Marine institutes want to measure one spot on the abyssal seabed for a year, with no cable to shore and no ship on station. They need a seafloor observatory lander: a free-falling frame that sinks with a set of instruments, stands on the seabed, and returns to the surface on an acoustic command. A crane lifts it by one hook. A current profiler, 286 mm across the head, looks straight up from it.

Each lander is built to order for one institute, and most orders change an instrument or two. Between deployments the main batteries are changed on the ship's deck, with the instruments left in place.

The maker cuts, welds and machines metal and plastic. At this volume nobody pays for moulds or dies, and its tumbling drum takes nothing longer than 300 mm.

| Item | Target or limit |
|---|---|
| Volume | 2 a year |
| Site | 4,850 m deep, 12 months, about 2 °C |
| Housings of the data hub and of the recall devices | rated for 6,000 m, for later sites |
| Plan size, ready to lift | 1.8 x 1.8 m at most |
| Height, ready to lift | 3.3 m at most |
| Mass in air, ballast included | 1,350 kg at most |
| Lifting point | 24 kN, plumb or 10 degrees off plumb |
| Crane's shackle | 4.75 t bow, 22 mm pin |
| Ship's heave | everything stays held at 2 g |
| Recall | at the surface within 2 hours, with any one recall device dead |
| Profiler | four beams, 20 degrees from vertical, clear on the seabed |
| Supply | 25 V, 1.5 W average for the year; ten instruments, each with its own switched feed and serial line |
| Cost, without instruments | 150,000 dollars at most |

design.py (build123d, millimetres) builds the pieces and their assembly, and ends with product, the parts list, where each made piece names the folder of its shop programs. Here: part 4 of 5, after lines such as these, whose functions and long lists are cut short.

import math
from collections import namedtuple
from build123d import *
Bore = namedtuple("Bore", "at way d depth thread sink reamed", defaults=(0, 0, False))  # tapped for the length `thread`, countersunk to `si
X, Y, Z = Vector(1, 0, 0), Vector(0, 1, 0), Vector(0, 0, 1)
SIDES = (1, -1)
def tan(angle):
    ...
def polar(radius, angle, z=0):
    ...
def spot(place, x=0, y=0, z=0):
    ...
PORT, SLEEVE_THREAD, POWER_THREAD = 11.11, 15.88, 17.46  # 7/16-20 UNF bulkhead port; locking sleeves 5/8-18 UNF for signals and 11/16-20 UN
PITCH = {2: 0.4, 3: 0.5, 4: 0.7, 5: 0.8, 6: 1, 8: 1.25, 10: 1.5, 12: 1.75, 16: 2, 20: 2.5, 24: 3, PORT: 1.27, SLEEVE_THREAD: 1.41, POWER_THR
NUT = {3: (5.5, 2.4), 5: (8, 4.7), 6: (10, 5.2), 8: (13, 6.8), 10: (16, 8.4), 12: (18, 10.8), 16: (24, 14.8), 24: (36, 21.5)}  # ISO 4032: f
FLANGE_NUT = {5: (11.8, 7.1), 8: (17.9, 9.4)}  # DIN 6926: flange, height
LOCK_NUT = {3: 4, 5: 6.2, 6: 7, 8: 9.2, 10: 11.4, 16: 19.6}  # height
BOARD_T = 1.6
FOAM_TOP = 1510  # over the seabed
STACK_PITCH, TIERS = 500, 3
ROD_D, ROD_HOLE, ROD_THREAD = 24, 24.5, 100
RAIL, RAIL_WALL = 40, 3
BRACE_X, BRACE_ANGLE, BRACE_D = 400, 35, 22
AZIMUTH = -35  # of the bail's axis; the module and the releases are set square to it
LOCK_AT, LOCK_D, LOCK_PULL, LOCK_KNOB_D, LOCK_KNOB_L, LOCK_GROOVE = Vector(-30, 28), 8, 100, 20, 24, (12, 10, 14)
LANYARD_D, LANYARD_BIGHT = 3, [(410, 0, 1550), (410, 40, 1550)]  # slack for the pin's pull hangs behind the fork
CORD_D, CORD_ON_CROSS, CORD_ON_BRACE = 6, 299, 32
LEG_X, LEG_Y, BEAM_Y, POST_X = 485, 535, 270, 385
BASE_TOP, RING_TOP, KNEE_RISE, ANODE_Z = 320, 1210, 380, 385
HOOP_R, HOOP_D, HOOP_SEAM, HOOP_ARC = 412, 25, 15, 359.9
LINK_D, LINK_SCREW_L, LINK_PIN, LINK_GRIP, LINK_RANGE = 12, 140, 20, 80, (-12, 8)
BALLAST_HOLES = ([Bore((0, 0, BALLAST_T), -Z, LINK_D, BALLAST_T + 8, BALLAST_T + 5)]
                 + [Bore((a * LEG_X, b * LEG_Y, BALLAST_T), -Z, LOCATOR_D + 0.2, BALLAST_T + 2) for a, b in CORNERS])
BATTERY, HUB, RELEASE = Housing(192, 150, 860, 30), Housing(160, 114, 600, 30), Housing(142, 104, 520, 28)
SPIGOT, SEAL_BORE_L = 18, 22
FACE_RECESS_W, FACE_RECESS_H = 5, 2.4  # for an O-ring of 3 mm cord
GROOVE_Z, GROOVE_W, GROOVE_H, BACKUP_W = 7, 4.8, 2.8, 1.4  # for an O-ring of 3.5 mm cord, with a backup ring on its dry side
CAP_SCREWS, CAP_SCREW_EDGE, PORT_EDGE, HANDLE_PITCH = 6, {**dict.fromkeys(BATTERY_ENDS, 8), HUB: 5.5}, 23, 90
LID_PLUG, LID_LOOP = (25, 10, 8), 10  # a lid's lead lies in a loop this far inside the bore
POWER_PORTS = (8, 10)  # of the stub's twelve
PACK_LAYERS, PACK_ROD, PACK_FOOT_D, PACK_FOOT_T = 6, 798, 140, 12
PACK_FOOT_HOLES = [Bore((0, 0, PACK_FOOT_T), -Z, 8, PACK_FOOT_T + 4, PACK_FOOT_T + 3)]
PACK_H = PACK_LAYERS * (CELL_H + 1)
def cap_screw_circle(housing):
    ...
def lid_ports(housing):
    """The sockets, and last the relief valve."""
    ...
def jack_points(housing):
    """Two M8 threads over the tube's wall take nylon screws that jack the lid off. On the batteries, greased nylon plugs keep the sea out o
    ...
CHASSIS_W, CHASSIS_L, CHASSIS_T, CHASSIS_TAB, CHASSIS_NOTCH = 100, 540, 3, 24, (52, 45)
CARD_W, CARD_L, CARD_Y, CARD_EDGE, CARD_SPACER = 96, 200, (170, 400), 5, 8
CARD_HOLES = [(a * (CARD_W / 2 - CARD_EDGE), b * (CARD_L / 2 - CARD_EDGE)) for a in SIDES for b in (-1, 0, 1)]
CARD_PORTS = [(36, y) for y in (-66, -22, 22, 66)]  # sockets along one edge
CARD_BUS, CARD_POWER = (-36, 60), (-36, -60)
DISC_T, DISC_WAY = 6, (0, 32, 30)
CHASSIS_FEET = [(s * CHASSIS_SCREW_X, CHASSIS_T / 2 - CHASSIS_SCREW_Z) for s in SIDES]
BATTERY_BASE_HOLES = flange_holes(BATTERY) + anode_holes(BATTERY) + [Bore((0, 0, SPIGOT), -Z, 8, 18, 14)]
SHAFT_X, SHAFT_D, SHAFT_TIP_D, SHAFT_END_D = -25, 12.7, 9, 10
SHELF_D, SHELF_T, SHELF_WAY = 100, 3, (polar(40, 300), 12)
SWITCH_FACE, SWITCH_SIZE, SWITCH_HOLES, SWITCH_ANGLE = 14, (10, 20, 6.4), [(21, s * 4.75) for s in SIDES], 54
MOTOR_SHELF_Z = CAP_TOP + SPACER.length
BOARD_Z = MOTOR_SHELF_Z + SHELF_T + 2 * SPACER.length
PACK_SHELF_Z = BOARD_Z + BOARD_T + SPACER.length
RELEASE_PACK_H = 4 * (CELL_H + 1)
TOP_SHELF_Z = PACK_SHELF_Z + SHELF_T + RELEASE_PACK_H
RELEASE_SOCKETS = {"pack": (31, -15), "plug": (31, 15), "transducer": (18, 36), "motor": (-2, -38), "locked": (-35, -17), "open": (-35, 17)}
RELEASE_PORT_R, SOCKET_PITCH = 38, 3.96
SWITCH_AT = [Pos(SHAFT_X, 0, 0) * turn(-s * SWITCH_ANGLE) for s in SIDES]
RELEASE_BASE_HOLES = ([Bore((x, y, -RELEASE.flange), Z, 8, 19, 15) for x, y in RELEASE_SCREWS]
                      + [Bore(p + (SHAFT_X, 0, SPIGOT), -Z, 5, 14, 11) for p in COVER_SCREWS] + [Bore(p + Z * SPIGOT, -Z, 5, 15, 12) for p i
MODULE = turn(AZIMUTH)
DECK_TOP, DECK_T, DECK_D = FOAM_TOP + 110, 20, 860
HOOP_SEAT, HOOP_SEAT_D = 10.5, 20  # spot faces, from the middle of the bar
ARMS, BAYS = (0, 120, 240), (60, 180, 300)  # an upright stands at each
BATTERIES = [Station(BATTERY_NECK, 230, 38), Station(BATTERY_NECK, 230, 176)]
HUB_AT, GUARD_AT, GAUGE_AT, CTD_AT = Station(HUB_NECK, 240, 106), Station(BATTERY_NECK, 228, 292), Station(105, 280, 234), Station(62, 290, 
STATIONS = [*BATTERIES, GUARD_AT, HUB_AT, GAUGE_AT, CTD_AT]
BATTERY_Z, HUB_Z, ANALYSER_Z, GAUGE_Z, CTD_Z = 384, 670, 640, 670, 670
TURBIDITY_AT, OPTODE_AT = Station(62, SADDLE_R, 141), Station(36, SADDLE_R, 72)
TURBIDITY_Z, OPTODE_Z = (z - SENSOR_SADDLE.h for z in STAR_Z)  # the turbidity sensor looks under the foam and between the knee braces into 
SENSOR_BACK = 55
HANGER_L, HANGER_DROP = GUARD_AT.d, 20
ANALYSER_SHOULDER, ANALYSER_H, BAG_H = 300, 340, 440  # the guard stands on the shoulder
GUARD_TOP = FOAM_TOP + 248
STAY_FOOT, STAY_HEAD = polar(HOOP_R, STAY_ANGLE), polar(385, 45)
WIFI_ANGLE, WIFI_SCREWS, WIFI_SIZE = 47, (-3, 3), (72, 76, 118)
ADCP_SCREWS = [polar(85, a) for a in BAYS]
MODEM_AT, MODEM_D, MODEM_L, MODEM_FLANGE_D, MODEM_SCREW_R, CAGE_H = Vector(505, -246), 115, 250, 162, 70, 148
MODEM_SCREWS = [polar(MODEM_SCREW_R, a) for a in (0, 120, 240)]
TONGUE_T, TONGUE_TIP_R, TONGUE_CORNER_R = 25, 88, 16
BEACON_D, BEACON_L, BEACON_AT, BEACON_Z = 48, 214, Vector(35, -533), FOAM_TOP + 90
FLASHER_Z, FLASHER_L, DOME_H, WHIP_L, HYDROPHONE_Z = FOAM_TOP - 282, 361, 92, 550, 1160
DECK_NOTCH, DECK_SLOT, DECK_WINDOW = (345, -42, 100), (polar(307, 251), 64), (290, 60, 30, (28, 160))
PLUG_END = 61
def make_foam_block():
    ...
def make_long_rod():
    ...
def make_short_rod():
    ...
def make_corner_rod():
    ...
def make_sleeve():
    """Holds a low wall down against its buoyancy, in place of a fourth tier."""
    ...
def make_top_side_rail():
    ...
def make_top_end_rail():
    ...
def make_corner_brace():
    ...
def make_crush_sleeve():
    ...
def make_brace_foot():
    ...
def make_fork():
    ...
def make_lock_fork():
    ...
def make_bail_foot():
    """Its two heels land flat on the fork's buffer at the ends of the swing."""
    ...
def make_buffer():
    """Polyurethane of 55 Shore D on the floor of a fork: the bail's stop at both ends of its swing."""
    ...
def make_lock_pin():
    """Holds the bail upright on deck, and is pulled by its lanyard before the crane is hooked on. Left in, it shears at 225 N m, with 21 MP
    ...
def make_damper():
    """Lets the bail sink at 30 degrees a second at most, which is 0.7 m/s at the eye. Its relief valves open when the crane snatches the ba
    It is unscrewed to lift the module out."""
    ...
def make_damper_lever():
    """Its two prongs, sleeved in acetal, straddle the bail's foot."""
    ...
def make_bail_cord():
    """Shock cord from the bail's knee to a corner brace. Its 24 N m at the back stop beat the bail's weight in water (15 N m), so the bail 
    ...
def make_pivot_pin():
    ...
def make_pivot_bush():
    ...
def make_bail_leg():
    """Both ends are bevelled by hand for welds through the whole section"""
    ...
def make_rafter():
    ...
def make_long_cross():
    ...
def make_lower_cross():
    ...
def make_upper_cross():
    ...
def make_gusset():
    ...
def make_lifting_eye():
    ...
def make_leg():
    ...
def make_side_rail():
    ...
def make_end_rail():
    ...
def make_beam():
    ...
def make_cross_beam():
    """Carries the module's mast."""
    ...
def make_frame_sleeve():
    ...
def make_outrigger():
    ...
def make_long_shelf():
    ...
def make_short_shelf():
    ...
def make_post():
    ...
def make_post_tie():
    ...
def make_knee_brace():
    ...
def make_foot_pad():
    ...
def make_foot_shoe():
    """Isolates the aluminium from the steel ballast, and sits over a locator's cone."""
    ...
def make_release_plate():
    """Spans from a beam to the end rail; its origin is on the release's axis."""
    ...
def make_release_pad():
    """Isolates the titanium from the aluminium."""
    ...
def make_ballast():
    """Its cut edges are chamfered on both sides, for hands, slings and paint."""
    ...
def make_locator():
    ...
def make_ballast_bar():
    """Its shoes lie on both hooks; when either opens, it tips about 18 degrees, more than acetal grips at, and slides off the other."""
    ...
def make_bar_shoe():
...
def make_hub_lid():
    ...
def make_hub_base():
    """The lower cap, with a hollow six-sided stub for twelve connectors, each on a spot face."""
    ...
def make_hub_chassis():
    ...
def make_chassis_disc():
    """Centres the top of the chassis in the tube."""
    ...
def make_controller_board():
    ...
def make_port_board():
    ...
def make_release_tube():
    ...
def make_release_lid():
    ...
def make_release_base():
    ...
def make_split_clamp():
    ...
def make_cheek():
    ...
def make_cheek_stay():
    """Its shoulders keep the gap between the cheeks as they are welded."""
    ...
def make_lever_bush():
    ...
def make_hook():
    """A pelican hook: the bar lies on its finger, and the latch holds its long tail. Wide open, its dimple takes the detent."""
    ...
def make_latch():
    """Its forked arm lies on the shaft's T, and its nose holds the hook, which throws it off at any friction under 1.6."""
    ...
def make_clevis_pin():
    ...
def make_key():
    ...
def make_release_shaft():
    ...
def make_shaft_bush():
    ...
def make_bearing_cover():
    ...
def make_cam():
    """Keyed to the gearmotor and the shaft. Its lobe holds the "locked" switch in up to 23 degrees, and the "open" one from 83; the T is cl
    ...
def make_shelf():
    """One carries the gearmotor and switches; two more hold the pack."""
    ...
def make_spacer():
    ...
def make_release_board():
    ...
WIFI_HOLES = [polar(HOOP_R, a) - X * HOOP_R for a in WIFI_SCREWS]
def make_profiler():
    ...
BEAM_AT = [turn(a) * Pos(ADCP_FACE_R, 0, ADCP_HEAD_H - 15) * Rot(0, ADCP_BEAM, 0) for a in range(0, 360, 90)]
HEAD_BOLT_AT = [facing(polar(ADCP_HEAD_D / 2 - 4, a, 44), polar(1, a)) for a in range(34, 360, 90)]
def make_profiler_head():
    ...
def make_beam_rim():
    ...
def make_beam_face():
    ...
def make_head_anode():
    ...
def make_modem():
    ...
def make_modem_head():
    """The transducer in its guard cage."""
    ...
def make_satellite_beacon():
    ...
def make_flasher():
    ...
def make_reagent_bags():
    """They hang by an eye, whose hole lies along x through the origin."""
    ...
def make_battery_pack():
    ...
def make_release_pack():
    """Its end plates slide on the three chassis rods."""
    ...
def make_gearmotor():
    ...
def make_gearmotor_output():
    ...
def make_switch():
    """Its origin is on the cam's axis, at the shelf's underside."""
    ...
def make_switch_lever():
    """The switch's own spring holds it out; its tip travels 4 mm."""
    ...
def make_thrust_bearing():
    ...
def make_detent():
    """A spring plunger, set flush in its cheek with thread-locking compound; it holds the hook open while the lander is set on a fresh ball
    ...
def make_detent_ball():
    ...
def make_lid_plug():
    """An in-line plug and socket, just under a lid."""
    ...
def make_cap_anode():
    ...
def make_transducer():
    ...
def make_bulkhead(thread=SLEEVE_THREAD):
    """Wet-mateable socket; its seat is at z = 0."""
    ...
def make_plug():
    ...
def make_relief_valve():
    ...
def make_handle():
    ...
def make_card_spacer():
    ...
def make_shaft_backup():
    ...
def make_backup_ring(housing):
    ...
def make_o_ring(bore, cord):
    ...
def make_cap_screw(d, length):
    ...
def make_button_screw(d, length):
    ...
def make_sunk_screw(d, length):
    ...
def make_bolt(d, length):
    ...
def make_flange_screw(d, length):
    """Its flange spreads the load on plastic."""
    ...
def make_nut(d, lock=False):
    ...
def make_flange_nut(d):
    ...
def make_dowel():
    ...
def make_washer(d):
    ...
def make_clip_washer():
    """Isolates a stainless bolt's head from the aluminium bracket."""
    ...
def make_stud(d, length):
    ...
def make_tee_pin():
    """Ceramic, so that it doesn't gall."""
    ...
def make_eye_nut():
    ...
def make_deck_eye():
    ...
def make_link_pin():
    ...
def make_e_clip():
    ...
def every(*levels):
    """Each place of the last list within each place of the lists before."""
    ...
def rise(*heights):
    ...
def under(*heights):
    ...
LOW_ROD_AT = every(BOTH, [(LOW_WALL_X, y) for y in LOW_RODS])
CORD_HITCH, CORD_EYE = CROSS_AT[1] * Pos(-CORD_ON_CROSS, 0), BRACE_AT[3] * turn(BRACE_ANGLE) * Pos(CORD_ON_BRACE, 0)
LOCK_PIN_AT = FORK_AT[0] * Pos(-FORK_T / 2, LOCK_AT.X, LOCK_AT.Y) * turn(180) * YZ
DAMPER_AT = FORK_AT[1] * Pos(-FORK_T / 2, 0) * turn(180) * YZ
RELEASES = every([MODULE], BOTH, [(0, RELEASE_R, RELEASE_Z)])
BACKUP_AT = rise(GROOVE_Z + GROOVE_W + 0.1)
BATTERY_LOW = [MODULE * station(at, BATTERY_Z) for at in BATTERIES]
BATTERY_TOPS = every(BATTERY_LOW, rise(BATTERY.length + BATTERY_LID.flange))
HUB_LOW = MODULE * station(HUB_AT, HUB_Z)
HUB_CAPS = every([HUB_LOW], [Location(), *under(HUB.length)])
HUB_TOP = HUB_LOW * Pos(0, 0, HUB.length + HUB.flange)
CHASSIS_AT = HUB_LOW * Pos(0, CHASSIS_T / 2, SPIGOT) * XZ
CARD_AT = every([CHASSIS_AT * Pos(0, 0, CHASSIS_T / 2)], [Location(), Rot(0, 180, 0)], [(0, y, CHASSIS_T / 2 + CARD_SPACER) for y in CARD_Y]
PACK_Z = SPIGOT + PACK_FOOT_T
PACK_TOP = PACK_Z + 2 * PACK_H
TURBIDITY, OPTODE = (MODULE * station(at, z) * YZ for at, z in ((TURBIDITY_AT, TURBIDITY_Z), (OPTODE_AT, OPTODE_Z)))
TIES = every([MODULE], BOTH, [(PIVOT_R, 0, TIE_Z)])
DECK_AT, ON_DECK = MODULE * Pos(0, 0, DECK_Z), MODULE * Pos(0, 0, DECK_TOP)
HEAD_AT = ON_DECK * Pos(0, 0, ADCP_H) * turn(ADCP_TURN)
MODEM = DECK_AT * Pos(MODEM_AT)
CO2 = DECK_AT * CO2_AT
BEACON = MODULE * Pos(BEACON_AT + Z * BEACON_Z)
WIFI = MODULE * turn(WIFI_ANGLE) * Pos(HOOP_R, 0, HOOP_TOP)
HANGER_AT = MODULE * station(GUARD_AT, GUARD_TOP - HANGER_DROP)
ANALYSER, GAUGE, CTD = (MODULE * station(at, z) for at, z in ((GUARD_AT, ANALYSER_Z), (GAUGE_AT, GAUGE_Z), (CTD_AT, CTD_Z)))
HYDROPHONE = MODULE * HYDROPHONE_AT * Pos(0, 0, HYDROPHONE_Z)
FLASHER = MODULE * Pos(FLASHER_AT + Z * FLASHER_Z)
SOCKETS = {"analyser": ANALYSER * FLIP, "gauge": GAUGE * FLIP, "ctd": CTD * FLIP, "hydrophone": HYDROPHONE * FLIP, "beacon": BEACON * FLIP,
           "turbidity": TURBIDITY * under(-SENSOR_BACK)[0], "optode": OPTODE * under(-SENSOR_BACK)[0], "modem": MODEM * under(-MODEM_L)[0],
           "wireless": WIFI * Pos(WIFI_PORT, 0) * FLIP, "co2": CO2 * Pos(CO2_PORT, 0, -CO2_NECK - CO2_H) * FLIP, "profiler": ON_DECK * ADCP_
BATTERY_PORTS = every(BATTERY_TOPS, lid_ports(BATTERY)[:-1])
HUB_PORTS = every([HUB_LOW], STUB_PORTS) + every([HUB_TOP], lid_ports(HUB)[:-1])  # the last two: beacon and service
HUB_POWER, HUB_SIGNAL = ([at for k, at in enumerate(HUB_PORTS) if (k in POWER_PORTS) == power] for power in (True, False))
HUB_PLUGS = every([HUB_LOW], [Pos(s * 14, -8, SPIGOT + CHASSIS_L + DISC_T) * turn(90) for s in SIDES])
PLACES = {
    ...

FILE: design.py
    "Pack plate": every(BATTERY_LOW, rise(PACK_TOP)),
    "Pack rod": every(BATTERY_LOW, rise(SPIGOT - 12 + PACK_ROD)),
    "Pack nut": every(BATTERY_LOW, rise(PACK_TOP + DISC_T)),
    "Pack eye": every(BATTERY_LOW, rise(PACK_TOP + DISC_T + LOCK_NUT[8])),
    "Jack plug": every(BATTERY_TOPS, jack_points(BATTERY)),
    "Battery socket": BATTERY_PORTS,
    "Relief valve": every(BATTERY_TOPS, lid_ports(BATTERY)[-1:]),
    "Hub valve": every([HUB_TOP], lid_ports(HUB)[-1:]),
    "Handle": BATTERY_TOPS + [HUB_TOP],
    "Handle screw": every(BATTERY_TOPS + [HUB_TOP], [(0, s * HANDLE_PITCH / 2, 9) for s in SIDES]),
    "Hub tube": [HUB_LOW],
    "Hub base": [HUB_LOW],
    "Hub lid": HUB_CAPS[1:],
    "Hub face ring": every(HUB_CAPS, rise(FACE_RECESS_H / 2)),
    "Hub piston ring": every(HUB_CAPS, rise(GROOVE_Z + GROOVE_W / 2)),
    "Hub backup ring": every(HUB_CAPS, BACKUP_AT),
    "Hub screw": every(HUB_CAPS, cap_screw_circle(HUB), under(-HUB.flange)),
    "Hub socket": HUB_SIGNAL,
    "Power socket": HUB_POWER,
    "Hub chassis": [CHASSIS_AT],
    "Chassis disc": every([HUB_LOW], rise(SPIGOT + CHASSIS_L)),
    "Chassis screw": every([HUB_LOW], rise(SPIGOT + CHASSIS_T), CHASSIS_FEET),
    "Disc screw": every([HUB_LOW], rise(SPIGOT + CHASSIS_L + DISC_T), CHASSIS_FEET),
    "Disc nut": every([HUB_LOW], CHASSIS_FEET, under(SPIGOT + CHASSIS_L - CHASSIS_T)),
    "Controller board": CARD_AT[:1],
    "Port board": CARD_AT[1:],
    "Card spacer": every(CARD_AT, CARD_HOLES, rise(-CARD_SPACER)),
    "Card screw": every(CARD_AT[:2], CARD_HOLES, rise(BOARD_T)),
    "Card nut": every(CARD_AT[2:], CARD_HOLES, rise(BOARD_T)),

    "Profiler": [ON_DECK],
    "Profiler head": [HEAD_AT],
    "Beam rim": every([HEAD_AT], BEAM_AT, rise(-3)),
    "Beam face": every([HEAD_AT], BEAM_AT, rise(-3)),
    "Head anode": every([HEAD_AT], HEAD_BOLT_AT),
    "Profiler screw": every([DECK_AT], ADCP_SCREWS, under(0)),
    "Modem": [MODEM],
    "Modem head": [MODEM],
    "Modem screw": every([MODEM], MODEM_SCREWS, under(-TONGUE_T)),
    "Satellite beacon": [BEACON],
    "Flasher": [FLASHER],
    "Flasher dome": every([FLASHER], rise(FLASHER_L)),
    "Whip": every([FLASHER], rise(FLASHER_L + DOME_H)),
    "Analyser": [ANALYSER],
    "Pressure gauge": [GAUGE],
    "CTD": [CTD],
    "Turbidity sensor": every([TURBIDITY], rise(-SENSOR_BACK)),
    "Optode": every([OPTODE], rise(-SENSOR_BACK)),
    "Hydrophone": [HYDROPHONE],
    "Wireless module": [WIFI],
    "Wireless screw": every([WIFI], WIFI_HOLES, under(-HOOP_D / 2 - HOOP_SEAT)),
    "CO2 sensor": [CO2],
    "Sensor socket": [*SOCKETS.values()],
    "Hub plug": HUB_SIGNAL[:-1],
    "Service plug": HUB_SIGNAL[-1:],
    "Power plug": HUB_POWER,
    "Battery plug": BATTERY_PORTS,
    "Sensor plug": [*SOCKETS.values()][:-1],
    "Profiler plug": [SOCKETS["profiler"]],
}
SHAPES = {}
SEATS, CAPS = ([f"{name} {half}" for name in ("Battery", "Hub", "Gauge", "CTD")] for half in ("seat", "cap"))


def copies(*names, part=0, of=1):
    """The names of all copies of these pieces, or of one of several equal shares of them."""
    return [f"{name}-{k + 1}" for name in names for n in [len(PLACES[name])] for k in range(part * n // of, (part + 1) * n // of)]


def placed(name, shape):
    SHAPES.update(zip(copies(name), (at * shape for at in PLACES[name])))
    return [SHAPES[copy] for copy in copies(name)]


def place_of(copy):
    name, _, number = copy.rpartition("-")
    return PLACES[name][int(number) - 1]


def direction(place, way=Z):
    return [round(v, 4) + 0.0 for v in spot(place, *way) - place.position]


def joined(kind, first, second=None):
    """A join for each two of these copies that meet."""
    boxes = {copy: SHAPES[copy].bounding_box(optimal=False) for copy in first + (second or [])}
    pairs = [(a, b) for k, a in enumerate(first) for b in (second or first[k + 1:])]
    close = [(a, b) for a, b in pairs if all(p < q + 1 for one, other in ((a, b), (b, a)) for p, q in zip(boxes[one].min, boxes[other].max))]
    return [[a, b, kind] for a, b in close if SHAPES[a].distance_to(SHAPES[b]) < 0.4]


# ================================================================ order of assembly
def put(names, way=Z, travel=150):
    """Steps for copies that come from one way of the product."""
    return [{"put": names, "from": list(way), "travel": travel}]


def fit(names, travel=60, way=Z):
    """Steps for copies that each come along an axis of their own."""
    ways = {}
    for copy in names:
        ways.setdefault(tuple(direction(place_of(copy), way)), []).append(copy)
    return [step for along, group in ways.items() for step in put(group, along, travel)]


def aside(name, steps, way=Z, travel=150):
    """Builds a group aside, and brings it in."""
    return [{"group": name, "steps": steps}] + put(["@" + name], way, travel)


def connector(name):
    """The socket and the plug of an instrument."""
    k = [*SOCKETS].index(name)
    return copies("Sensor socket")[k:k + 1], copies("Sensor plug", "Profiler plug")[k:k + 1]


def instrument(name, parts, way, travel, plugged=True):
    """A bought instrument, which gets its socket and the plug of its cable on the bench."""
    socket_copy, plug_copy = connector(name)
    return aside(name, put(parts) + fit(socket_copy, 20) + (fit(plug_copy, 30) if plugged else []), way, travel)


def tuck(names, travel, out, way=Z):
    """Steps for copies that are brought in sideways from out, and then along their own axis."""
    return [{"put": step["put"], "path": [list(Vector(step["from"]) * travel), list(out)]} for step in fit(names, way=way)]


def frame_steps():
    steps = put(copies("Leg"))
    for name, way in (("Foot pad", -Z), ("Side rail", Z), ("End rail", Z), ("Beam", -Z), ("Cross beam", Z), ("Release plate", Z)):
        steps += put(copies(name), way, 80)
    steps += fit(copies("Knee brace"), 80) + put(copies("Post")) + put(copies("Post tie")) + fit(copies("Outrigger"), 80, X) + put(copies("Long shelf", "Short shelf"), Z, 80) + put(copies("Fork", "Lock fork"))
    steps += fit(copies("Frame sleeve"), 60, -X) + put(copies("Foot shoe"), -Z, 20) + fit(copies("Shoe screw"), 30)
    for anode, nut, out in zip(copies("Anode"), copies("Anode nut"), (Y, -Y, -Y, Y)):
        steps += put([anode], out, 150) + fit([anode.replace("Anode", "Anode bolt")], 100) + tuck([nut], 25, out * 150)
    return steps + put(copies("Trim weight"), -Y, 150) + fit(copies("Trim bolt"), 180) + tuck(copies("Trim nut"), 25, Y * -150)


def release_steps(k):
    own = lambda *names: copies(*names, part=k, of=2)
    out, side = Vector(direction(RELEASES[k], Y)), Vector(direction(RELEASES[k], X))
    shelves, spacers, pins, clips, thrust = own("Shelf"), own("Spacer"), own("Clevis pin"), own("E-clip"), own("Thrust bearing")
    seals = [own("Release face ring"), own("Release piston ring"), own("Backup ring")]
    drive = put(shelves[:1]) + put(own("Gearmotor", "Gearmotor output"), Z, 40) + fit(own("Motor screw"), 20)
    drive += [step for pair in zip(own("Switch"), own("Switch lever")) for step in put(list(pair), -Z, 20)] + fit(own("Switch screw"), 20)
    lid = put(own("Release lid")) + [step for rings in seals for step in put(rings[1:], -Z, 30)] + fit(own("Transducer", "Purge valve", "Release socket"), 20) + fit(own("On-off plug"), 30)
    clevis = put(own("Cheek")[:1]) + put(own("Cheek stay"), out, 20) + put(own("Cheek")[1:], out, 20)
    steps = put(own("Release base")) + aside(f"clevis {k + 1}", clevis, -Z, 30) + put(own("Shaft bush"), -Z, 170)
    rings = [step for pair in zip(own("Shaft backup")[::-1], own("Shaft ring")[::-1]) for copy in pair for step in put([copy], -Z, 90)]
    steps += aside(f"shaft {k + 1}", put(own("Release shaft")) + put(thrust[:1], -Z, 110) + rings, Z, 110) + put(own("Shaft clip"), -side, 40) + put(own("Tee pin"), out, 40)
    steps += put(thrust[1:], Z, 40) + aside(f"cover {k + 1}", put(own("Bearing cover")) + fit(own("Stop dowel"), 20), Z, 50) + put(own("Key"), side, 70) + fit(own("Cover screw"), 40)
    steps += aside(f"cam {k + 1}", put(own("Cam")) + fit(own("Cam arm"), 20), Z, 30)
    steps += put(own("Chassis rod"), Z, 30) + put(spacers[:3], Z, 500) + aside(f"drive {k + 1}", drive, Z, 450) + fit(own("Set screw"), 30)
    for layer in (spacers[3:6], spacers[6:9], own("Release board"), spacers[9:], shelves[1:2], own("Release pack"), shelves[2:], own("Chassis nut"), copies("Lid plug")[k:k + 1]):
        steps += put(layer, Z, 450)
    steps += [step for rings in seals for step in put(rings[:1], Z, 520)] + put(own("Release tube"), Z, 520) + aside(f"release lid {k + 1}", lid, Z, 40)
    steps += fit(own("Split clamp"), 90, Y) + fit(own("Band bolt"))
    latch, hook = (put(own(lever)) + put([bush], out, 30) for lever, bush in zip(("Latch", "Hook"), own("Lever bush")))
    steps += aside(f"latch {k + 1}", latch, side, 110) + fit(pins[:3]) + fit(clips[:3], 20, -X)
    steps = put(own("Release pad")) + aside(f"release {k + 1}", steps, Z, 200) + tuck(own("Release washer"), 60, side * 700)
    steps += tuck(own("Release bolt")[::3], 80, side * 700) + tuck(own("Release bolt")[1:3], 80, side * -700)
    steps += put(own("Detent", "Detent ball"), -out, 40) + [{"group": f"hook {k + 1}", "steps": hook}, {"put": [f"@hook {k + 1}"], "path": [[0, 0, -100], list(side * 120)]}]
    return steps + fit(pins[3:]) + fit(clips[3:], 20, -X)


def closing_steps(kind, k, of, fittings, lid_plugs, handle):
    """Rings, tube, lid and screws of a battery or the hub."""
    own = lambda name: copies(f"{kind} {name}", part=k, of=of)
    seals = [own("face ring"), own("piston ring"), own("backup ring")]
    lid = put(own("lid")) + [step for rings in seals for step in put(rings[1:], -Z, 30)] + fit(fittings, 30)
    lid += put(copies("Handle", part=handle, of=3), Z, 30) + fit(copies("Handle screw", part=handle, of=3)) + fit(lid_plugs, 30)
    return [step for rings in seals for step in put(rings[:1], Z, 900)] + put(own("tube"), Z, 900) + aside(f"{kind} lid {k + 1}", lid, Z, 40) + fit(own("screw"), 45)


def battery_steps(k):
    own = lambda name: copies(name, part=k, of=2)
    cartridge = put(own("Pack rod")) + put(own("Pack foot"), -Z, 30)
    for layer in (own("Battery pack")[:1], own("Battery pack")[1:], own("Pack plate"), own("Pack nut"), own("Pack eye"), copies("Lid plug")[2 + k:3 + k]):
        cartridge += put(layer, Z, 820)
    steps = put(own("Battery base")) + aside(f"cartridge {k + 1}", cartridge, Z, 30)
    steps += closing_steps("Battery", k, 2, own("Battery socket") + own("Relief valve") + own("Jack plug"), own("Battery plug"), k)
    return steps + fit(own("Battery lid screw"), 55) + fit(own("Bonding screw"), 45) + fit(own("Cap anode"), 30) + fit(own("Anode screw"), 40)


def hub_steps():
    sockets, plugs = copies("Power socket", "Hub socket"), copies("Power plug", "Hub plug", "Service plug")
    steps = put(copies("Hub base")) + fit(sockets[:-2], 20) + put(copies("Hub chassis"), Z, 30) + fit(copies("Chassis screw"), 20)
    steps += put(copies("Chassis disc"), Z, 20) + fit(copies("Disc screw"), 20) + fit(copies("Disc nut"), 20) + put(copies("Lid plug")[4:], Z, 20)
    steps += fit(copies("Card spacer"), 30) + fit(copies("Controller board", "Port board"), 40) + fit(copies("Card screw"), 40) + fit(copies("Card nut"), 20)
    return steps + closing_steps("Hub", 0, 1, sockets[-2:] + copies("Hub valve"), plugs[-2:], 2) + fit(plugs[:-2], 30)


def module_steps():
    out = lambda at: polar(1, at.angle + AZIMUTH)
    hoops, cage, webs = copies("Hoop"), copies("Cage bolt"), copies("Arm web")
    steps = put(copies("Mast")) + fit(webs[:3], 400, X) + put(copies("Lower spider"), -Z, 30) + put(hoops[:1], Z, 1300)
    for k, plate in enumerate(copies("Star plate", "Spoke plate")):
        steps += fit(copies("Mast peg", part=k, of=3), 110, X) + put([plate], Z, 920)
    steps += fit(webs[3:], 400, X) + put(copies("Upper spider"), Z, 30) + fit(copies(*SEATS), 300, -Y)
    for k, at in enumerate(STATIONS):
        steps += tuck(copies("Foot screw", part=k, of=len(STATIONS)), 60, out(at) * 400)
    for k, at in enumerate(BATTERIES):
        steps += [{"group": f"battery {k + 1}", "steps": battery_steps(k)}, {"put": [f"@battery {k + 1}"], "path": [list(out(at) * 20), [0, 0, 1250]]}]
    guard = aside("guard", put(copies("Reagent guard")) + put(copies("Reagent bags"), Z, 560) + put(copies("Hanger nut"), Z, 40) + fit(copies("Hanger"), 200), Z, 60)
    guard += fit(copies("Guard screw"), 30)
    steps += aside("hub", hub_steps(), out(HUB_AT), 330) + aside("chemistry", instrument("analyser", copies("Analyser"), Z, 60) + guard, out(GUARD_AT), 330)
    steps += instrument("gauge", copies("Pressure gauge"), out(GAUGE_AT), 250) + instrument("ctd", copies("CTD"), out(CTD_AT), 250)
    steps += fit(copies(*CAPS), 250, Y) + fit(copies("Clamp screw"), 250)
    steps += fit(copies("Turbidity saddle", "Optode saddle"), 200)
    steps += instrument("turbidity", copies("Turbidity sensor"), out(TURBIDITY_AT), 250) + instrument("optode", copies("Optode"), out(OPTODE_AT), 250)
    for k, at in enumerate((TURBIDITY_AT, OPTODE_AT)):
        steps += tuck(copies("Saddle screw", part=k, of=2), 110, out(at) * 250)
    steps += put(copies("Upright"), Z, 1300) + fit(copies("Arm bolt") + cage[:3]) + put(hoops[1:], Z, 520) + fit(cage[3:] + copies("Spoke screw"))
    steps += put(copies("Pillar stud"), Z, 400) + put(copies("Pillar"), Z, 400)
    flasher = put(copies("Flasher", "Flasher dome", "Whip")) + [step for block in copies("Flasher saddle") for step in put([block], -Z, 260)]
    flasher += fit(copies("Flasher bracket"), 30) + fit(copies("Flasher screw"), 90) + fit(copies("Flasher nut"), 20)
    steps += put(copies("Module pad")[4:], Z, 350) + aside("flasher", flasher, polar(1, AZIMUTH + 90), 150) + fit(copies("Bracket bolt"), 80) + fit(copies("Bracket nut"), 280)
    steps += fit(copies("Rod seat"), 60, Y) + instrument("hydrophone", copies("Hydrophone"), Z, 600) + fit(copies("Rod cap"), 200, Y) + fit(copies("Rod clamp screw"), 70)
    steps += instrument("wireless", copies("Wireless module"), Z, 400) + fit(copies("Wireless screw"), 45)
    steps += put(copies("Stay"), Z, 400)
    for bolt, angle in zip(copies("Stay bolt"), ARMS):
        steps += tuck([bolt], 50, STAY_FOOT.rotate(Axis.Z, angle + AZIMUTH))
    steps += fit(copies("Stay nut"), 20)
    deck = put(copies("Deck")) + fit(copies("Deck eye"), 20) + instrument("profiler", copies("Profiler", "Profiler head", "Beam rim", "Beam face", "Head anode"), Z, 60) + fit(copies("Profiler screw"), 45)
    steps += aside("deck", deck, Z, 200) + fit(copies("Arm screw", "Lift screw", "Pillar screw"))
    beacon = put(copies("Satellite beacon")) + [step for clip in copies("Beacon clip")[::-1] for step in put([clip], -Z, 180)]
    beacon += [step for part in connector("beacon") for step in fit(part, 30)] + fit(copies("Beacon bracket"), 60, -Z) + fit(copies("Clip washer"), 20) + fit(copies("Clip bolt"), 50) + fit(copies("Clip nut"), 20)
    steps += aside("beacon", beacon, polar(1, AZIMUTH - 90), 200) + instrument("co2", copies("CO2 sensor"), Vector(direction(CO2, X)), 250, plugged=False)
    steps += tuck(connector("co2")[1], 70, Vector(direction(CO2, X)) * 200) + fit(copies("Deck screw", "Bracket screw"), 45)
    for nut in copies("Deck nut"):
        at = place_of(nut).position
        steps += tuck([nut], 70, Vector(at.X, at.Y, 0))
    steps += put(copies("Modem plate"), polar(1, AZIMUTH - 26), 400) + fit(copies("Plate screw"), 70)
    for name in ("Plate washer", "Plate nut"):
        steps += tuck(copies(name), 30, polar(400, AZIMUTH - 26))
    return steps + instrument("modem", copies("Modem", "Modem head"), Z, 400) + fit(copies("Modem screw"), 45) + put(copies("Mast pad"), -Z, 20)


def bail_steps():
    steps = put(copies("Bail foot")) + put(copies("Bail leg")) + put(copies("Rafter")) + put(copies("Lifting eye"))
    for name in ("Long cross", "Lower cross", "Upper cross"):
        steps += fit(copies(name), 60)
    return steps + fit(copies("Gusset")[::2], 30) + fit(copies("Gusset")[1::2], 30, -Z) + fit(copies("Pivot bush"), 30)

def wall_steps(rods, low):
    """The rods, nuts and blocks of the two low walls, or of the two high ones."""
    own = lambda names: [copy for copy in names if (abs(place_of(copy).position.X) > LEG_X) == low]
    steps = put(rods, Z, 120) + fit(own(copies("Rod washer"))) + fit(own(copies("Lower rod nut")))
    return steps + [step for tier in range(TIERS) for step in put(own(copies("Foam block", part=tier, of=TIERS)), Z, 950)]


def assembly_steps():
    link = put(copies("Stirrup floor")) + put(copies("Stirrup cheek"), Z, 20) + put(copies("Link spring"), Z, 190) + put(copies("Stop sleeve"), -Z, 110)
    link += fit(copies("Crosshead"), 100, X) + fit(copies("Link screw"), 240)
    bar = put(copies("Ballast bar")) + put(copies("Bar shoe"), -Z, 30) + fit(copies("Bar shoe bolt"), 35) + fit(copies("Bar shoe nut"), 15)
    steps = put(copies("Ballast")) + put(copies("Locator"), Z, 60) + aside("link", link, Z, 40)
    steps += aside("bar", bar, Z, 80) + put(copies("Link spacer"), Z, 60) + fit(copies("Link pin"), 120) + fit(copies("Link pin washer"), 40) + fit(copies("Link pin nut"), 40)
    steps += aside("frame", frame_steps(), Z, 300) + release_steps(0) + release_steps(1)
    steps += wall_steps(copies("Short rod", "Corner rod"), False)
    steps += put(copies("Module pad")[:4], Z, 1400) + aside("module", module_steps(), Z, 1400) + fit(copies("Module bolt"), 130)
    for nut, out in zip(copies("Module nut"), (X, Y, -X, -Y)):
        steps += tuck([nut], 25, out * 700)
    for k, at in enumerate(TIES):
        for name, way, travel in (("Tie seat", Y, 45), ("Tie cap", Y, 45), ("Tie bolt", Z, 85)):
            steps += tuck(copies(name, part=k, of=2), travel, Vector(direction(at, X)) * 600, way)
    top = put(copies("Top side rail")) + put(copies("Top end rail")) + put(copies("Brace foot")) + fit(copies("Crush sleeve"), 50, -X) + fit(copies("Brace screw")) + put(copies("Corner brace"))
    steps += wall_steps(copies("Long rod"), True) + put(copies("Sleeve"), Z, 350) + aside("top frame", top, Z, 900) + put(copies("Upper rod nut"), Z, 110)
    steps += put(copies("Buffer"), Z, 90) + fit(copies("Stop bolt"), 90)
    steps += aside("bail", bail_steps(), Z, 150) + fit(copies("Pivot pin"), 90) + fit(copies("Pin screw"), 30) + tuck(copies("Lock pin"), LOCK_PULL, polar(600, AZIMUTH + 90, 400))
    steps += [{"put": copies("Damper", "Damper lever"), "path": [[0, 0, 150], list(Vector(direction(DAMPER_AT)) * 70), list(polar(900, AZIMUTH + 90))]}] + [{"put": copies("Damper screw"), "path": [list(Vector(direction(DAMPER_AT)) * 130), [0, 0, 400], list(polar(1100, AZIMUTH + 90))]}]
    return steps + [{"put": copies("Bail cord"), "in_place": "tied"}]


# ================================================================ cables
def route(d, finish, *corners, start="lander"):
    """A cable from the body start through corners on the lander, each rounded to four diameters or as much as its legs allow."""
    corners = [a for a, b in zip(corners, corners[1:]) if (b - a).length > d] + [corners[-1]]
    legs = [b - a for a, b in zip(corners, corners[1:])]
    wanted = [0] + [4 * d * tan(a.get_angle(b) / 2) for a, b in zip(legs, legs[1:])] + [0]
    room = [min(1, (leg.length - 1) / (a + b + 1e-9)) for leg, a, b in zip(legs, wanted, wanted[1:])]
    points = [(corners[0], legs[0])]
    for k in range(1, len(legs)):
        cut = wanted[k] * min(room[k - 1], room[k])
        points += [(corners[k] - legs[k - 1].normalized() * cut, legs[k - 1]), (corners[k] + legs[k].normalized() * cut, legs[k])][:1 + (cut > 0.5)]
    points.append((corners[-1], legs[-1]))
    return {"d": d, "finish": finish, "through": [["lander" if k else start, [round(v, 1) for v in p], [round(v, 3) for v in way.normalized()]] for k, (p, way) in enumerate(points)]}


def within(place, *points):
    return [spot(place, *p) for p in points]


def harness(port_number, lane, angle, way, end, d=9, finish="black rubber", plug_end=PLUG_END):
    """From a port of the hub down to a ring low in the cage, round to an angle, and by way of some corners into an instrument's plug."""
    start, drop = within(HUB_PORTS[port_number], (0, 0, PLUG_END), (0, 0, PLUG_END + (56 if port_number < 6 else 44)))
    radius, z = 370 + 14 * (lane % 2), 450 + 15 * (lane // 2)
    side = 1 if angle > HUB_AT.angle else -1
    first = HUB_AT.angle + side * (36 if port_number % 6 in (0, 5) else 26)
    count = math.ceil(max(side * (angle - first), 0) / 24)
    round_ring = [polar(radius, first + (angle - first) * k / count, z) for k in range(count)] + [polar(radius, angle, z)]
    rise_to = [polar(radius, angle, Vector(way[0]).Z)] if way else []
    corners = [start, drop, Vector(drop.X, drop.Y, z), *within(MODULE, *round_ring, *rise_to, *way)]
    last = end.position + Vector(direction(end)) * plug_end
    corners += [Vector(last.X, last.Y, corners[-1].Z)] if not way else []
    return route(d, finish, *corners, last)


def outside_cables():
    blue, lying_z, slot = "#1d6f9c rubber", DECK_TOP + 8, DECK_SLOT[0]
    battery_radius = BATTERIES[0].radius + BATTERY.bore / 2 - PORT_EDGE
    lanyard_end = LOW_ROD_AT[2].position + Vector(-(ROD_D + LANYARD_D) / 2, 0, FOAM_TOP + RAIL + NUT[ROD_D][1] + LANYARD_D)
    return [
        harness(6, 10, 129.4, [], SOCKETS["hydrophone"]),
        harness(0, 8, 147, [polar(168, 147, 570), polar(168, TURBIDITY_AT.angle, TURBIDITY_Z)], SOCKETS["turbidity"]),
        harness(7, 7, GAUGE_AT.angle, [], SOCKETS["gauge"]),
        harness(1, 5, 255, [], SOCKETS["co2"], finish=blue),
        harness(POWER_PORTS[0], 2, 245, [slot + (-14, 12, 1200), slot + (-14, 12, 1700), (-40, -122, 1700), *[polar(127, a, DECK_TOP + 26) for a in range(275, 380, 20)], polar(battery_radius, BATTERIES[0].angle, DECK_TOP + 46)], BATTERY_PORTS[0]),
        harness(2, 1, 250, [polar(384, 250, 1170), slot + (8, -8, 1240), slot + (8, -8, 1715), (-250, -120, 1715), (-270, 40, 1700), (-230, 250, lying_z + 16), (-130, 365, lying_z), (-40, 260, lying_z), (110, 255, lying_z),
                            (170, 350, lying_z), (100, 420, DECK_TOP + 50), polar(330, 75, DECK_TOP + 110)], SOCKETS["profiler"], 14, blue, PLUG_END + 18),
        harness(11, 10, OPTODE_AT.angle, [polar(168, OPTODE_AT.angle, z) for z in (830, OPTODE_Z)], SOCKETS["optode"]),
        harness(5, 9, WIFI_ANGLE, [], SOCKETS["wireless"]),
        harness(POWER_PORTS[1], 6, 55, [polar(296, 56, 1210), polar(296, 56, DECK_TOP + 44), (90, 340, lying_z + 20), (-30, 400, lying_z + 18), (-150, 330, lying_z + 18), (-90, 210, lying_z + 18), (40, 230, lying_z + 34),
                            (30, 360, lying_z + 50), (-140, 330, lying_z + 50), (-240, 170, lying_z + 36), polar(battery_radius, BATTERIES[1].angle, DECK_TOP + 50)], BATTERY_PORTS[1], 12, blue),
        harness(4, 4, CTD_AT.angle - 360, [], SOCKETS["ctd"]),
        harness(9, 3, -27, [MODEM_AT + Z * 1246], SOCKETS["modem"]),
        harness(3, 0, GUARD_AT.angle - 360, [], SOCKETS["analyser"]),
        route(9, "black rubber", spot(SOCKETS["beacon"], z=PLUG_END), *within(MODULE, BEACON_AT + Z * 1490, (5, -440, 1440), (-42, -300, 1440), (-48, -120, 1440), (-90, 0, 1440)),
              *within(HUB_PORTS[-2], (0, 0, 140), (0, 0, PLUG_END))),
        route(CORD_D, CORD, CORD_EYE.position - Z * (BRACE_D / 2 + CORD_D), Vector(375, 540, FOAM_TOP + CORD_D), Vector(340, 480, RING_TOP + 20)),
        route(LANYARD_D, CORD, spot(LOCK_PIN_AT, -(LOCK_GROOVE[0] + LANYARD_D) / 2, 0, sum(LOCK_GROOVE[1:]) / 2), *within(MODULE, *LANYARD_BIGHT, (422, 60, 1588)), lanyard_end, start="lock"),
        *[route(4, "white plastic", *within(HANGER_AT, (0, s * 25, -70 - BAG_H), (0, s * 25, ANALYSER_Z + ANALYSER_H - GUARD_TOP + HANGER_DROP))) for s in SIDES],
    ]


def lid_lead(at, housing, plug, start, z):
    """The corners from a stem in a lid, round a loop at the height z that lets the lid be laid aside, to its in-line plug."""
    stem, entry, mouth = (spot(at.inverse(), *p) for p in (spot(start, z=-12), lid_plug_end(plug, -1, 10), lid_plug_end(plug, -1)))
    first, last = (math.degrees(math.atan2(p.Y, p.X)) for p in (stem, entry))
    sense = math.copysign(1, entry.cross(mouth).Z)  # the loop winds the way that the lead enters its plug
    sweep = 240 + (sense * (last - first) - 240) % 360
    loop = [polar(housing.bore / 2 - LID_LOOP, last - sense * a, z) for a in range(60, int(sweep) - 30, 60)[::-1]]
    return [*within(at, stem, (stem.X, stem.Y, z), *loop, entry), lid_plug_end(plug, -1)]


def lid_plug_end(plug, side, beyond=0):
    return spot(plug, side * (LID_PLUG[0] / 2 + beyond), 0, LID_PLUG[2] / 2)


def hub_leads():
    """From each bulkhead up the stub to its board; the bus, and the two ports in the lid."""
    sockets = {k: (0, at) for k, at in zip(POWER_PORTS, CARD_PORTS)}
    sockets.update(zip([k for k in range(12) if k not in sockets], [(card, at) for card in (1, 2, 3) for at in CARD_PORTS]))
    leads = []
    for k, (card, (x, y)) in sockets.items():
        tail, bend = within(HUB_PORTS[k], (0, 0, -12), (0, 0, -25 if k < 6 else -33))
        lane, height = (k % 4 - 1.5) * 5, 22 + 4 * (card % 2)
        foot = spot(CARD_AT[card], lane, 22 - CARD_Y[card % 2], height)
        leads.append(route(3, "grey plastic", tail, bend, Vector(bend.X, bend.Y, foot.Z - 12), foot + Z * 6, *within(CARD_AT[card], (lane, y, height), (x, y, height), (x, y, BOARD_T))))
    gap = (CARD_Y[1] - CARD_Y[0]) / 2
    above = lambda card, at: within(CARD_AT[card], (*at, BOARD_T), (*at, 20))
    through = lambda card, x: within(CARD_AT[card], (x, gap * (1 - 2 * (card % 2)), 20))
    leads += [route(4, "grey plastic", *above(0, CARD_BUS), *above(1, CARD_POWER)[::-1]),
              route(4, "grey plastic", *above(1, CARD_BUS), *through(1, -22), *through(3, 22), *above(3, CARD_POWER)[::-1]),
              route(4, "grey plastic", *above(3, CARD_BUS), *within(CARD_AT[3], (-24, 0, 30)), *above(2, CARD_POWER)[::-1])]
    top = SPIGOT + CHASSIS_L
    for s, plug, start, at, z in zip(SIDES, HUB_PLUGS, HUB_PORTS[-2:], CARD_PORTS[2:], (12, 16)):
        way = within(HUB_LOW, (4 * s, DISC_WAY[1], top + 10), (4 * s, DISC_WAY[1], top - 20), (4 * s, 40, SPIGOT + CARD_Y[0] + gap))
        leads += [route(3, "grey plastic", *lid_lead(HUB_LOW, HUB, plug, start, top + z + 3)),
                  route(3, "grey plastic", lid_plug_end(plug, 1), lid_plug_end(plug, 1, 10), *way, *through(0, 4 * s), *above(0, at)[::-1])]
    return leads


def battery_leads(at, plug, socket_at):
    packs = [[*within(at, (55.5, 0, low), (68, s, low), (68, s, PACK_TOP + 20), (45, 35, PACK_TOP + 10 + s)), lid_plug_end(plug, 1)] for low, s in ((PACK_Z + PACK_H - 30, 2), (PACK_TOP - 30, -2))]
    return [route(4, "red plastic", *corners) for corners in (*packs, lid_lead(at, BATTERY, plug, socket_at, PACK_TOP + 30))]


def release_leads(at, plug, top):
    way, over = SHELF_WAY[0], TOP_SHELF_Z + SHELF_T + LID_PLUG[2] / 2
    outlet = [spot(at.inverse(), *lid_plug_end(plug, 1, beyond)) for beyond in (0, 12)]
    lanes = [way + polar(3, a) for a in (75, 165, 255, 345)]
    down_to = lambda name, z, pin=0: [Vector(RELEASE_SOCKETS[name]) + (0, pin * SOCKET_PITCH / 2, height) for height in (z, BOARD_Z + BOARD_T)]
    up = lambda k, z: lanes[k] + Z * z
    terminal = lambda k, reach: spot(SWITCH_AT[k], reach, 0, MOTOR_SHELF_Z - SWITCH_SIZE[2] / 2)
    switch_z, loop = MOTOR_SHELF_Z - 10, BOARD_Z + 24
    lid = [route(2, finish, *lid_lead(at, RELEASE, plug, top * Pos(x, y), over + z)) for finish, x, y, z in
           (("black plastic", -1.5, 0, 7), ("white plastic", 1.5, 0, 9.5), ("red plastic", 0, -RELEASE_PORT_R, 12))]
    return lid + [route(2, finish, *within(at, *corners)) for finish, corners in (
        ("red plastic", [polar(19.5, 300, PACK_SHELF_Z + 30), up(0, PACK_SHELF_Z + 30), up(0, loop + 12), *down_to("pack", loop + 12, -1)]),
        ("black plastic", [polar(19.5, 300, PACK_SHELF_Z + RELEASE_PACK_H - 30), up(3, PACK_SHELF_Z + RELEASE_PACK_H - 30), up(3, loop + 20), *down_to("pack", loop + 20, 1)]),
        ("black plastic", [*outlet, up(1, over), up(1, loop + 16), *down_to("transducer", loop + 16)]),
        ("red plastic", [*outlet, up(2, over + 2), up(2, loop + 8), *down_to("plug", loop + 8)]),
        ("red plastic", [(SHAFT_X + 14, 0, BOARD_Z - 30), (8, 0, BOARD_Z - 30), up(1, BOARD_Z - 30), up(1, loop - 4), *down_to("motor", loop - 4)]),
        ("white plastic", [terminal(0, 24), terminal(0, 34), up(0, switch_z), up(0, loop), *down_to("locked", loop)]),
        ("white plastic", [terminal(1, 24), terminal(1, 34), (24, 4, switch_z), up(2, switch_z), up(2, loop + 4), *down_to("open", loop + 4)]))]


# ================================================================ list of pieces
ALUMINIUM, HARD_ALUMINIUM, SHEET, TITANIUM, HARD_TITANIUM = "aluminium 6061-T6", "aluminium 7075-T6", "aluminium 5052-H32", "titanium grade 2", "titanium grade 5"
STAINLESS, STEEL, HARD_STEEL, ACETAL, POLYURETHANE, COMPOSITE = "stainless steel 316", "mild steel S235", "alloy steel 42CrMo4", "acetal (POM)", "TPU", "pultruded GRP"
WHITE, CREAM, BLACK, CORD = "#f4f4f2 plastic", "#dedbcf plastic", "#151515 plastic", "#c9ab8c plastic"
STUD_HOLES = {"Battery base": BATTERY_BASE_HOLES, "Release base": RELEASE_BASE_HOLES, "Ballast": BALLAST_HOLES, "Pack foot": PACK_FOOT_HOLES}


def tapped(holes):
    return [{"male": False, "d": h.d, "pitch": PITCH[h.d], "from": list(Vector(h.at)), "to": list(Vector(h.at) + Vector(h.way) * h.thread)} for h in holes if h.thread]


def made(material, finish, *names):
    return {name: {"folder": name.lower().replace(" ", "_"), "material": material, "finish": finish, "threads": tapped(STUD_HOLES.get(name, ()))} for name in names}


def standard(size, *names, material=STAINLESS, finish="stainless steel"):
    return {name: {"bought": size, "material": material, "finish": finish} for name in names}


def flange_screw(d, length, *names):
    grams, thread = round(0.0055 * d ** 2 * (length + 3 * d)), 2 * d + 6
    return dict.fromkeys(names, bought(f"hexagon flange screw DIN 6921 M{d}x{length}", "stainless steel", grams, studs=[(d, thread - length, -length)], material=STAINLESS))


def flange_nut(d, grams, *names):
    return dict.fromkeys(names, bought(f"hexagon flange lock nut DIN 6926 M{d}", "stainless steel", grams, nut_thread(d, FLANGE_NUT[d][1]), material=STAINLESS))


def seal(size, name):
    return standard(f"ORING {size}", name, material="rubber NBR", finish="black rubber")


def bought(what, finish, grams, holes=(), studs=(), **more):
    """A unit with its tapped holes and its male threads, each (diameter, from z, to z)."""
    threads = tapped(holes) + [{"male": True, "d": d, "pitch": PITCH[d], "from": [0, 0, a], "to": [0, 0, b]} for d, a, b in studs]
    return {"bought": what, "finish": finish, "grams": grams, "threads": threads, **more}


def composite_stud(length, finish):
    return bought(f"pultruded glass-fibre stud M24x{length}", finish, round(0.86 * length), studs=[(ROD_D, 0, ROD_THREAD), (ROD_D, length - ROD_THREAD, length)], material=COMPOSITE)


def nut_thread(d, height):
    return [Bore((0, 0, 0), Z, d, height, height)]


if __name__ == "__main__":
    assembly = Compound(children=[
        *placed("Foam block", make_foam_block()),  # Foam block
        *placed("Long rod", make_long_rod()),  # Long rod
        *placed("Short rod", make_short_rod()),  # Short rod
        *placed("Corner rod", make_corner_rod()),  # Corner rod
        *placed("Sleeve", make_sleeve()),  # Sleeve
        *placed("Rod washer", make_washer(24)),  # Rod washer
        *placed("Lower rod nut", make_nut(24)),  # Lower rod nut
        *placed("Upper rod nut", make_nut(24)),  # Upper rod nut
        *placed("Top side rail", make_top_side_rail()),  # Top side rail
        *placed("Top end rail", make_top_end_rail()),  # Top end rail
        *placed("Corner brace", make_corner_brace()),  # Corner brace
        *placed("Brace foot", make_brace_foot()),  # Brace foot
        *placed("Crush sleeve", make_crush_sleeve()),  # Crush sleeve
        *placed("Brace screw", make_button_screw(6, 50)),  # Brace screw
        *placed("Fork", make_fork()),  # Fork
        *placed("Lock fork", make_lock_fork()),  # Lock fork
        *placed("Lock pin", make_lock_pin()),  # Lock pin
        *placed("Damper", make_damper()),  # Damper
        *placed("Damper lever", make_damper_lever()),  # Damper lever
        *placed("Damper screw", make_cap_screw(6, 65)),  # Damper screw
        *placed("Bail cord", make_bail_cord()),  # Bail cord
        *placed("Bail foot", make_bail_foot()),  # Bail foot
        *placed("Pivot bush", make_pivot_bush()),  # Pivot bush
        *placed("Pivot pin", make_pivot_pin()),  # Pivot pin
        *placed("Pin screw", make_button_screw(5, 16)),  # Pin screw
        *placed("Buffer", make_buffer()),  # Buffer
        *placed("Stop bolt", make_bolt(8, 75)),  # Stop bolt
        *placed("Bail leg", make_bail_leg()),  # Bail leg
        *placed("Rafter", make_rafter()),  # Rafter
        *placed("Long cross", make_long_cross()),  # Long cross
        *placed("Lower cross", make_lower_cross()),  # Lower cross
        *placed("Upper cross", make_upper_cross()),  # Upper cross
        *placed("Gusset", make_gusset()),  # Gusset
        *placed("Lifting eye", make_lifting_eye()),  # Lifting eye
        *placed("Leg", make_leg()),  # Leg
        *placed("Foot pad", make_foot_pad()),  # Foot pad
        *placed("Foot shoe", make_foot_shoe()),  # Foot shoe
        *placed("Shoe screw", make_cap_screw(6, 25)),  # Shoe screw
        *placed("Side rail", make_side_rail()),  # Side rail
        *placed("End rail", make_end_rail()),  # End rail
        *placed("Beam", make_beam()),  # Beam
        *placed("Cross beam", make_cross_beam()),  # Cross beam
        *placed("Frame sleeve", make_frame_sleeve()),  # Frame sleeve
        *placed("Outrigger", make_outrigger()),  # Outrigger
        *placed("Long shelf", make_long_shelf()),  # Long shelf
        *placed("Short shelf", make_short_shelf()),  # Short shelf
        *placed("Post", make_post()),  # Post
        *placed("Post tie", make_post_tie()),  # Post tie
        *placed("Knee brace", make_knee_brace()),  # Knee brace
        *placed("Release plate", make_release_plate()),  # Release plate
        *placed("Anode", make_anode()),  # Anode
        *placed("Anode bolt", make_bolt(10, 90)),  # Anode bolt
        *placed("Anode nut", make_nut(10, lock=True)),  # Anode nut
        *placed("Trim weight", make_trim_weight()),  # Trim weight
        *placed("Trim bolt", make_bolt(10, 170)),  # Trim bolt
        *placed("Trim nut", make_nut(10, lock=True)),  # Trim nut
        *placed("Ballast", make_ballast()),  # Ballast
        *placed("Locator", make_locator()),  # Locator
        *placed("Link screw", make_bolt(LINK_D, LINK_SCREW_L)),  # Link screw
        *placed("Stop sleeve", make_stop_sleeve()),  # Stop sleeve
        *placed("Crosshead", make_crosshead()),  # Crosshead
        *placed("Link spring", make_link_spring()),  # Link spring
        *placed("Stirrup floor", make_stirrup_floor()),  # Stirrup floor
        *placed("Stirrup cheek", make_stirrup_cheek()),  # Stirrup cheek
        *placed("Link spacer", make_link_spacer()),  # Link spacer
        *placed("Link pin", make_link_pin()),  # Link pin
        *placed("Link pin washer", make_washer(16)),  # Link pin washer
        *placed("Link pin nut", make_nut(16, lock=True)),  # Link pin nut
        *placed("Ballast bar", make_ballast_bar()),  # Ballast bar
        *placed("Bar shoe", make_bar_shoe()),  # Bar shoe
        *placed("Bar shoe bolt", make_flange_screw(5, 30)),  # Bar shoe bolt
        *placed("Bar shoe nut", make_flange_nut(5)),  # Bar shoe nut
        *placed("Release pad", make_release_pad()),  # Release pad
        *placed("Release bolt", make_bolt(8, 35)),  # Release bolt
        *placed("Release washer", make_washer(8)),  # Release washer
        *placed("Release base", make_release_base()),  # Release base
        *placed("Release lid", make_release_lid()),  # Release lid
        *placed("Release tube", make_release_tube()),  # Release tube
        *placed("Release face ring", make_o_ring(105, 3)),  # Release face ring
        *placed("Release piston ring", make_o_ring(98, 3.5)),  # Release piston ring
        *placed("Backup ring", make_backup_ring(RELEASE)),  # Backup ring
        *placed("Split clamp", make_split_clamp()),  # Split clamp
        *placed("Band bolt", make_bolt(8, 35)),  # Band bolt
        *placed("Cheek", make_cheek()),  # Cheek
        *placed("Hook", make_hook()),  # Hook
        *placed("Latch", make_latch()),  # Latch
        *placed("Lever bush", make_lever_bush()),  # Lever bush
        *placed("Cheek stay", make_cheek_stay()),  # Cheek stay
        *placed("Detent", make_detent()),  # Detent
        *placed("Detent ball", make_detent_ball()),  # Detent ball
        *placed("Clevis pin", make_clevis_pin()),  # Clevis pin
        *placed("E-clip", make_e_clip()),  # E-clip
        *placed("Release shaft", make_release_shaft()),  # Release shaft
        *placed("Tee pin", make_tee_pin()),  # Tee pin
        *placed("Shaft bush", make_shaft_bush()),  # Shaft bush
        *placed("Shaft ring", make_o_ring(9.8, 1.8)),  # Shaft ring
        *placed("Shaft backup", make_shaft_backup()),  # Shaft backup
        *placed("Shaft clip", make_e_clip()),  # Shaft clip
        *placed("Key", make_key()),  # Key
        *placed("Thrust bearing", make_thrust_bearing()),  # Thrust bearing
        *placed("Bearing cover", make_bearing_cover()),  # Bearing cover
        *placed("Cover screw", make_cap_screw(5, 30)),  # Cover screw
        *placed("Cam", make_cam()),  # Cam
        *placed("Cam arm", make_dowel()),  # Cam arm
        *placed("Stop dowel", make_dowel()),  # Stop dowel
        *placed("Set screw", make_stud(4, 6)),  # Set screw
        *placed("Gearmotor", make_gearmotor()),  # Gearmotor
        *placed("Gearmotor output", make_gearmotor_output()),  # Gearmotor output
        *placed("Motor screw", make_sunk_screw(3, 8)),  # Motor screw
        *placed("Switch", make_switch()),  # Switch
        *placed("Switch lever", make_switch_lever()),  # Switch lever
        *placed("Switch screw", make_cap_screw(2, 10)),  # Switch screw
        *placed("Shelf", make_shelf()),  # Shelf
        *placed("Spacer", make_spacer()),  # Spacer
        *placed("Chassis rod", make_stud(5, 484)),  # Chassis rod
        *placed("Chassis nut", make_nut(5, lock=True)),  # Chassis nut
        *placed("Release board", make_release_board()),  # Release board
        *placed("Release pack", make_release_pack()),  # Release pack
        *placed("Transducer", make_transducer()),  # Transducer
        *placed("Purge valve", make_relief_valve()),  # Purge valve
        *placed("Release socket", make_bulkhead()),  # Release socket
        *placed("On-off plug", make_plug()),  # On-off plug
        *placed("Lid plug", make_lid_plug()),  # Lid plug
        *placed("Mast", make_mast()),  # Mast
        *placed("Mast peg", make_mast_peg()),  # Mast peg
        *placed("Lower spider", make_lower_spider()),  # Lower spider
        *placed("Upper spider", make_upper_spider()),  # Upper spider
        *placed("Arm web", make_arm_web()),  # Arm web
        *placed("Star plate", make_star_plate()),  # Star plate
        *placed("Spoke plate", make_spoke_plate()),  # Spoke plate
        *placed("Spoke screw", make_cap_screw(8, 35)),  # Spoke screw
        *placed("Tie seat", make_tie_seat()),  # Tie seat
        *placed("Tie cap", make_tie_cap()),  # Tie cap
        *placed("Tie bolt", make_flange_screw(8, 80)),  # Tie bolt
        *placed("Hoop", make_hoop()),  # Hoop
        *placed("Upright", make_upright()),  # Upright

        *placed("Pillar", make_pillar()),  # Pillar
        *placed("Pillar stud", make_stud(8, 60)),  # Pillar stud
        *placed("Arm bolt", make_cap_screw(8, 50)),  # Arm bolt
        *placed("Cage bolt", make_cap_screw(8, 45)),  # Cage bolt
        *placed("Mast pad", make_mast_pad()),  # Mast pad
        *placed("Module pad", make_module_pad()),  # Module pad
        *placed("Module bolt", make_bolt(10, 120)),  # Module bolt
        *placed("Module nut", make_nut(10, lock=True)),  # Module nut
        *placed("Stay", make_stay()),  # Stay
        *placed("Stay bolt", make_bolt(8, 40)),  # Stay bolt
        *placed("Stay nut", make_nut(8, lock=True)),  # Stay nut
        *placed("Deck", make_deck()),  # Deck
        *placed("Deck eye", make_deck_eye()),  # Deck eye
        *placed("Arm screw", make_sunk_screw(6, 30)),  # Arm screw
        *placed("Lift screw", make_sunk_screw(10, 30)),  # Lift screw
        *placed("Pillar screw", make_sunk_screw(8, 35)),  # Pillar screw
        *placed("Deck screw", make_sunk_screw(8, 35)),  # Deck screw
        *placed("Bracket screw", make_sunk_screw(8, 40)),  # Bracket screw
        *placed("Deck nut", make_nut(8, lock=True)),  # Deck nut
        *placed("Modem plate", make_modem_plate()),  # Modem plate
        *placed("Plate screw", make_sunk_screw(8, 60)),  # Plate screw
        *placed("Plate washer", make_washer(8)),  # Plate washer
        *placed("Plate nut", make_nut(8, lock=True)),  # Plate nut
        *placed("Battery seat", make_battery_seat()),  # Battery seat
        *placed("Battery cap", make_battery_cap()),  # Battery cap
        *placed("Hub seat", make_hub_seat()),  # Hub seat
        *placed("Hub cap", make_hub_cap()),  # Hub cap
        *placed("Gauge seat", make_gauge_seat()),  # Gauge seat
        *placed("Gauge cap", make_gauge_cap()),  # Gauge cap
        *placed("CTD seat", make_ctd_seat()),  # CTD seat
        *placed("CTD cap", make_ctd_cap()),  # CTD cap
        *placed("Clamp screw", make_flange_screw(8, 60)),  # Clamp screw
        *placed("Foot screw", make_flange_screw(8, 50)),  # Foot screw
        *placed("Turbidity saddle", make_turbidity_saddle()),  # Turbidity saddle
        *placed("Optode saddle", make_optode_saddle()),  # Optode saddle
        *placed("Saddle screw", make_flange_screw(8, 100)),  # Saddle screw
        *placed("Rod seat", make_rod_seat()),  # Rod seat
        *placed("Rod cap", make_rod_cap()),  # Rod cap
        *placed("Rod clamp screw", make_flange_screw(6, 50)),  # Rod clamp screw
        *placed("Flasher bracket", make_flasher_bracket()),  # Flasher bracket
        *placed("Bracket bolt", make_bolt(10, 70)),  # Bracket bolt
        *placed("Bracket nut", make_nut(10, lock=True)),  # Bracket nut
        *placed("Flasher saddle", make_flasher_saddle()),  # Flasher saddle
        *placed("Flasher screw", make_flange_screw(8, 80)),  # Flasher screw
        *placed("Flasher nut", make_flange_nut(8)),  # Flasher nut
        *placed("Beacon bracket", make_beacon_bracket()),  # Beacon bracket
        *placed("Beacon clip", make_beacon_clip()),  # Beacon clip
        *placed("Clip washer", make_clip_washer()),  # Clip washer
        *placed("Clip bolt", make_bolt(8, 45)),  # Clip bolt
        *placed("Clip nut", make_flange_nut(8)),  # Clip nut
        *placed("Reagent guard", make_reagent_guard()),  # Reagent guard
        *placed("Guard screw", make_button_screw(6, 16)),  # Guard screw
        *placed("Hanger", make_stud(6, 188)),  # Hanger
        *placed("Hanger nut", make_nut(6, lock=True)),  # Hanger nut
        *placed("Reagent bags", make_reagent_bags()),  # Reagent bags
        *placed("Battery tube", make_battery_tube()),  # Battery tube
        *placed("Battery base", make_battery_base()),  # Battery base
        *placed("Battery lid", make_battery_lid()),  # Battery lid
        *placed("Battery face ring", make_o_ring(150, 3)),  # Battery face ring
        *placed("Battery piston ring", make_o_ring(144, 3.5)),  # Battery piston ring
        *placed("Battery backup ring", make_backup_ring(BATTERY)),  # Battery backup ring
        *placed("Battery screw", make_cap_screw(5, 40)),  # Battery screw
        *placed("Bonding screw", make_cap_screw(5, 40)),  # Bonding screw
        *placed("Battery lid screw", make_cap_screw(5, 50)),  # Battery lid screw
        *placed("Cap anode", make_cap_anode()),  # Cap anode
        *placed("Anode screw", make_cap_screw(6, 30)),  # Anode screw
        *placed("Battery pack", make_battery_pack()),  # Battery pack
        *placed("Pack foot", make_pack_foot()),  # Pack foot
        *placed("Pack plate", make_pack_plate()),  # Pack plate
        *placed("Pack rod", make_stud(8, PACK_ROD)),  # Pack rod
        *placed("Pack nut", make_nut(8, lock=True)),  # Pack nut
        *placed("Pack eye", make_eye_nut()),  # Pack eye
        *placed("Jack plug", make_stud(8, 25)),  # Jack plug
        *placed("Battery socket", make_bulkhead(POWER_THREAD)),  # Battery socket
        *placed("Relief valve", make_relief_valve()),  # Relief valve
        *placed("Hub valve", make_relief_valve()),  # Hub valve
        *placed("Handle", make_handle()),  # Handle
        *placed("Handle screw", make_cap_screw(6, 20)),  # Handle screw
        *placed("Hub tube", make_hub_tube()),  # Hub tube
        *placed("Hub base", make_hub_base()),  # Hub base
        *placed("Hub lid", make_hub_lid()),  # Hub lid
        *placed("Hub face ring", make_o_ring(115, 3)),  # Hub face ring
        *placed("Hub piston ring", make_o_ring(108, 3.5)),  # Hub piston ring
        *placed("Hub backup ring", make_backup_ring(HUB)),  # Hub backup ring
        *placed("Hub screw", make_cap_screw(5, 40)),  # Hub screw
        *placed("Hub socket", make_bulkhead()),  # Hub socket
        *placed("Power socket", make_bulkhead(POWER_THREAD)),  # Power socket
        *placed("Hub chassis", make_hub_chassis()),  # Hub chassis
        *placed("Chassis disc", make_chassis_disc()),  # Chassis disc
        *placed("Chassis screw", make_cap_screw(5, 12)),  # Chassis screw
        *placed("Disc screw", make_cap_screw(5, 16)),  # Disc screw
        *placed("Disc nut", make_nut(5, lock=True)),  # Disc nut
        *placed("Controller board", make_controller_board()),  # Controller board
        *placed("Port board", make_port_board()),  # Port board
        *placed("Card spacer", make_card_spacer()),  # Card spacer
        *placed("Card screw", make_cap_screw(3, 30)),  # Card screw
        *placed("Card nut", make_nut(3, lock=True)),  # Card nut
        *placed("Profiler", make_profiler()),  # Profiler
        *placed("Profiler head", make_profiler_head()),  # Profiler head
        *placed("Beam rim", make_beam_rim()),  # Beam rim
        *placed("Beam face", make_beam_face()),  # Beam face
        *placed("Head anode", make_head_anode()),  # Head anode
        *placed("Profiler screw", make_flange_screw(8, 35)),  # Profiler screw
        *placed("Modem", make_modem()),  # Modem
        *placed("Modem head", make_modem_head()),  # Modem head
        *placed("Modem screw", make_flange_screw(6, 35)),  # Modem screw
        *placed("Satellite beacon", make_satellite_beacon()),  # Satellite beacon
        *placed("Flasher", make_flasher()),  # Flasher
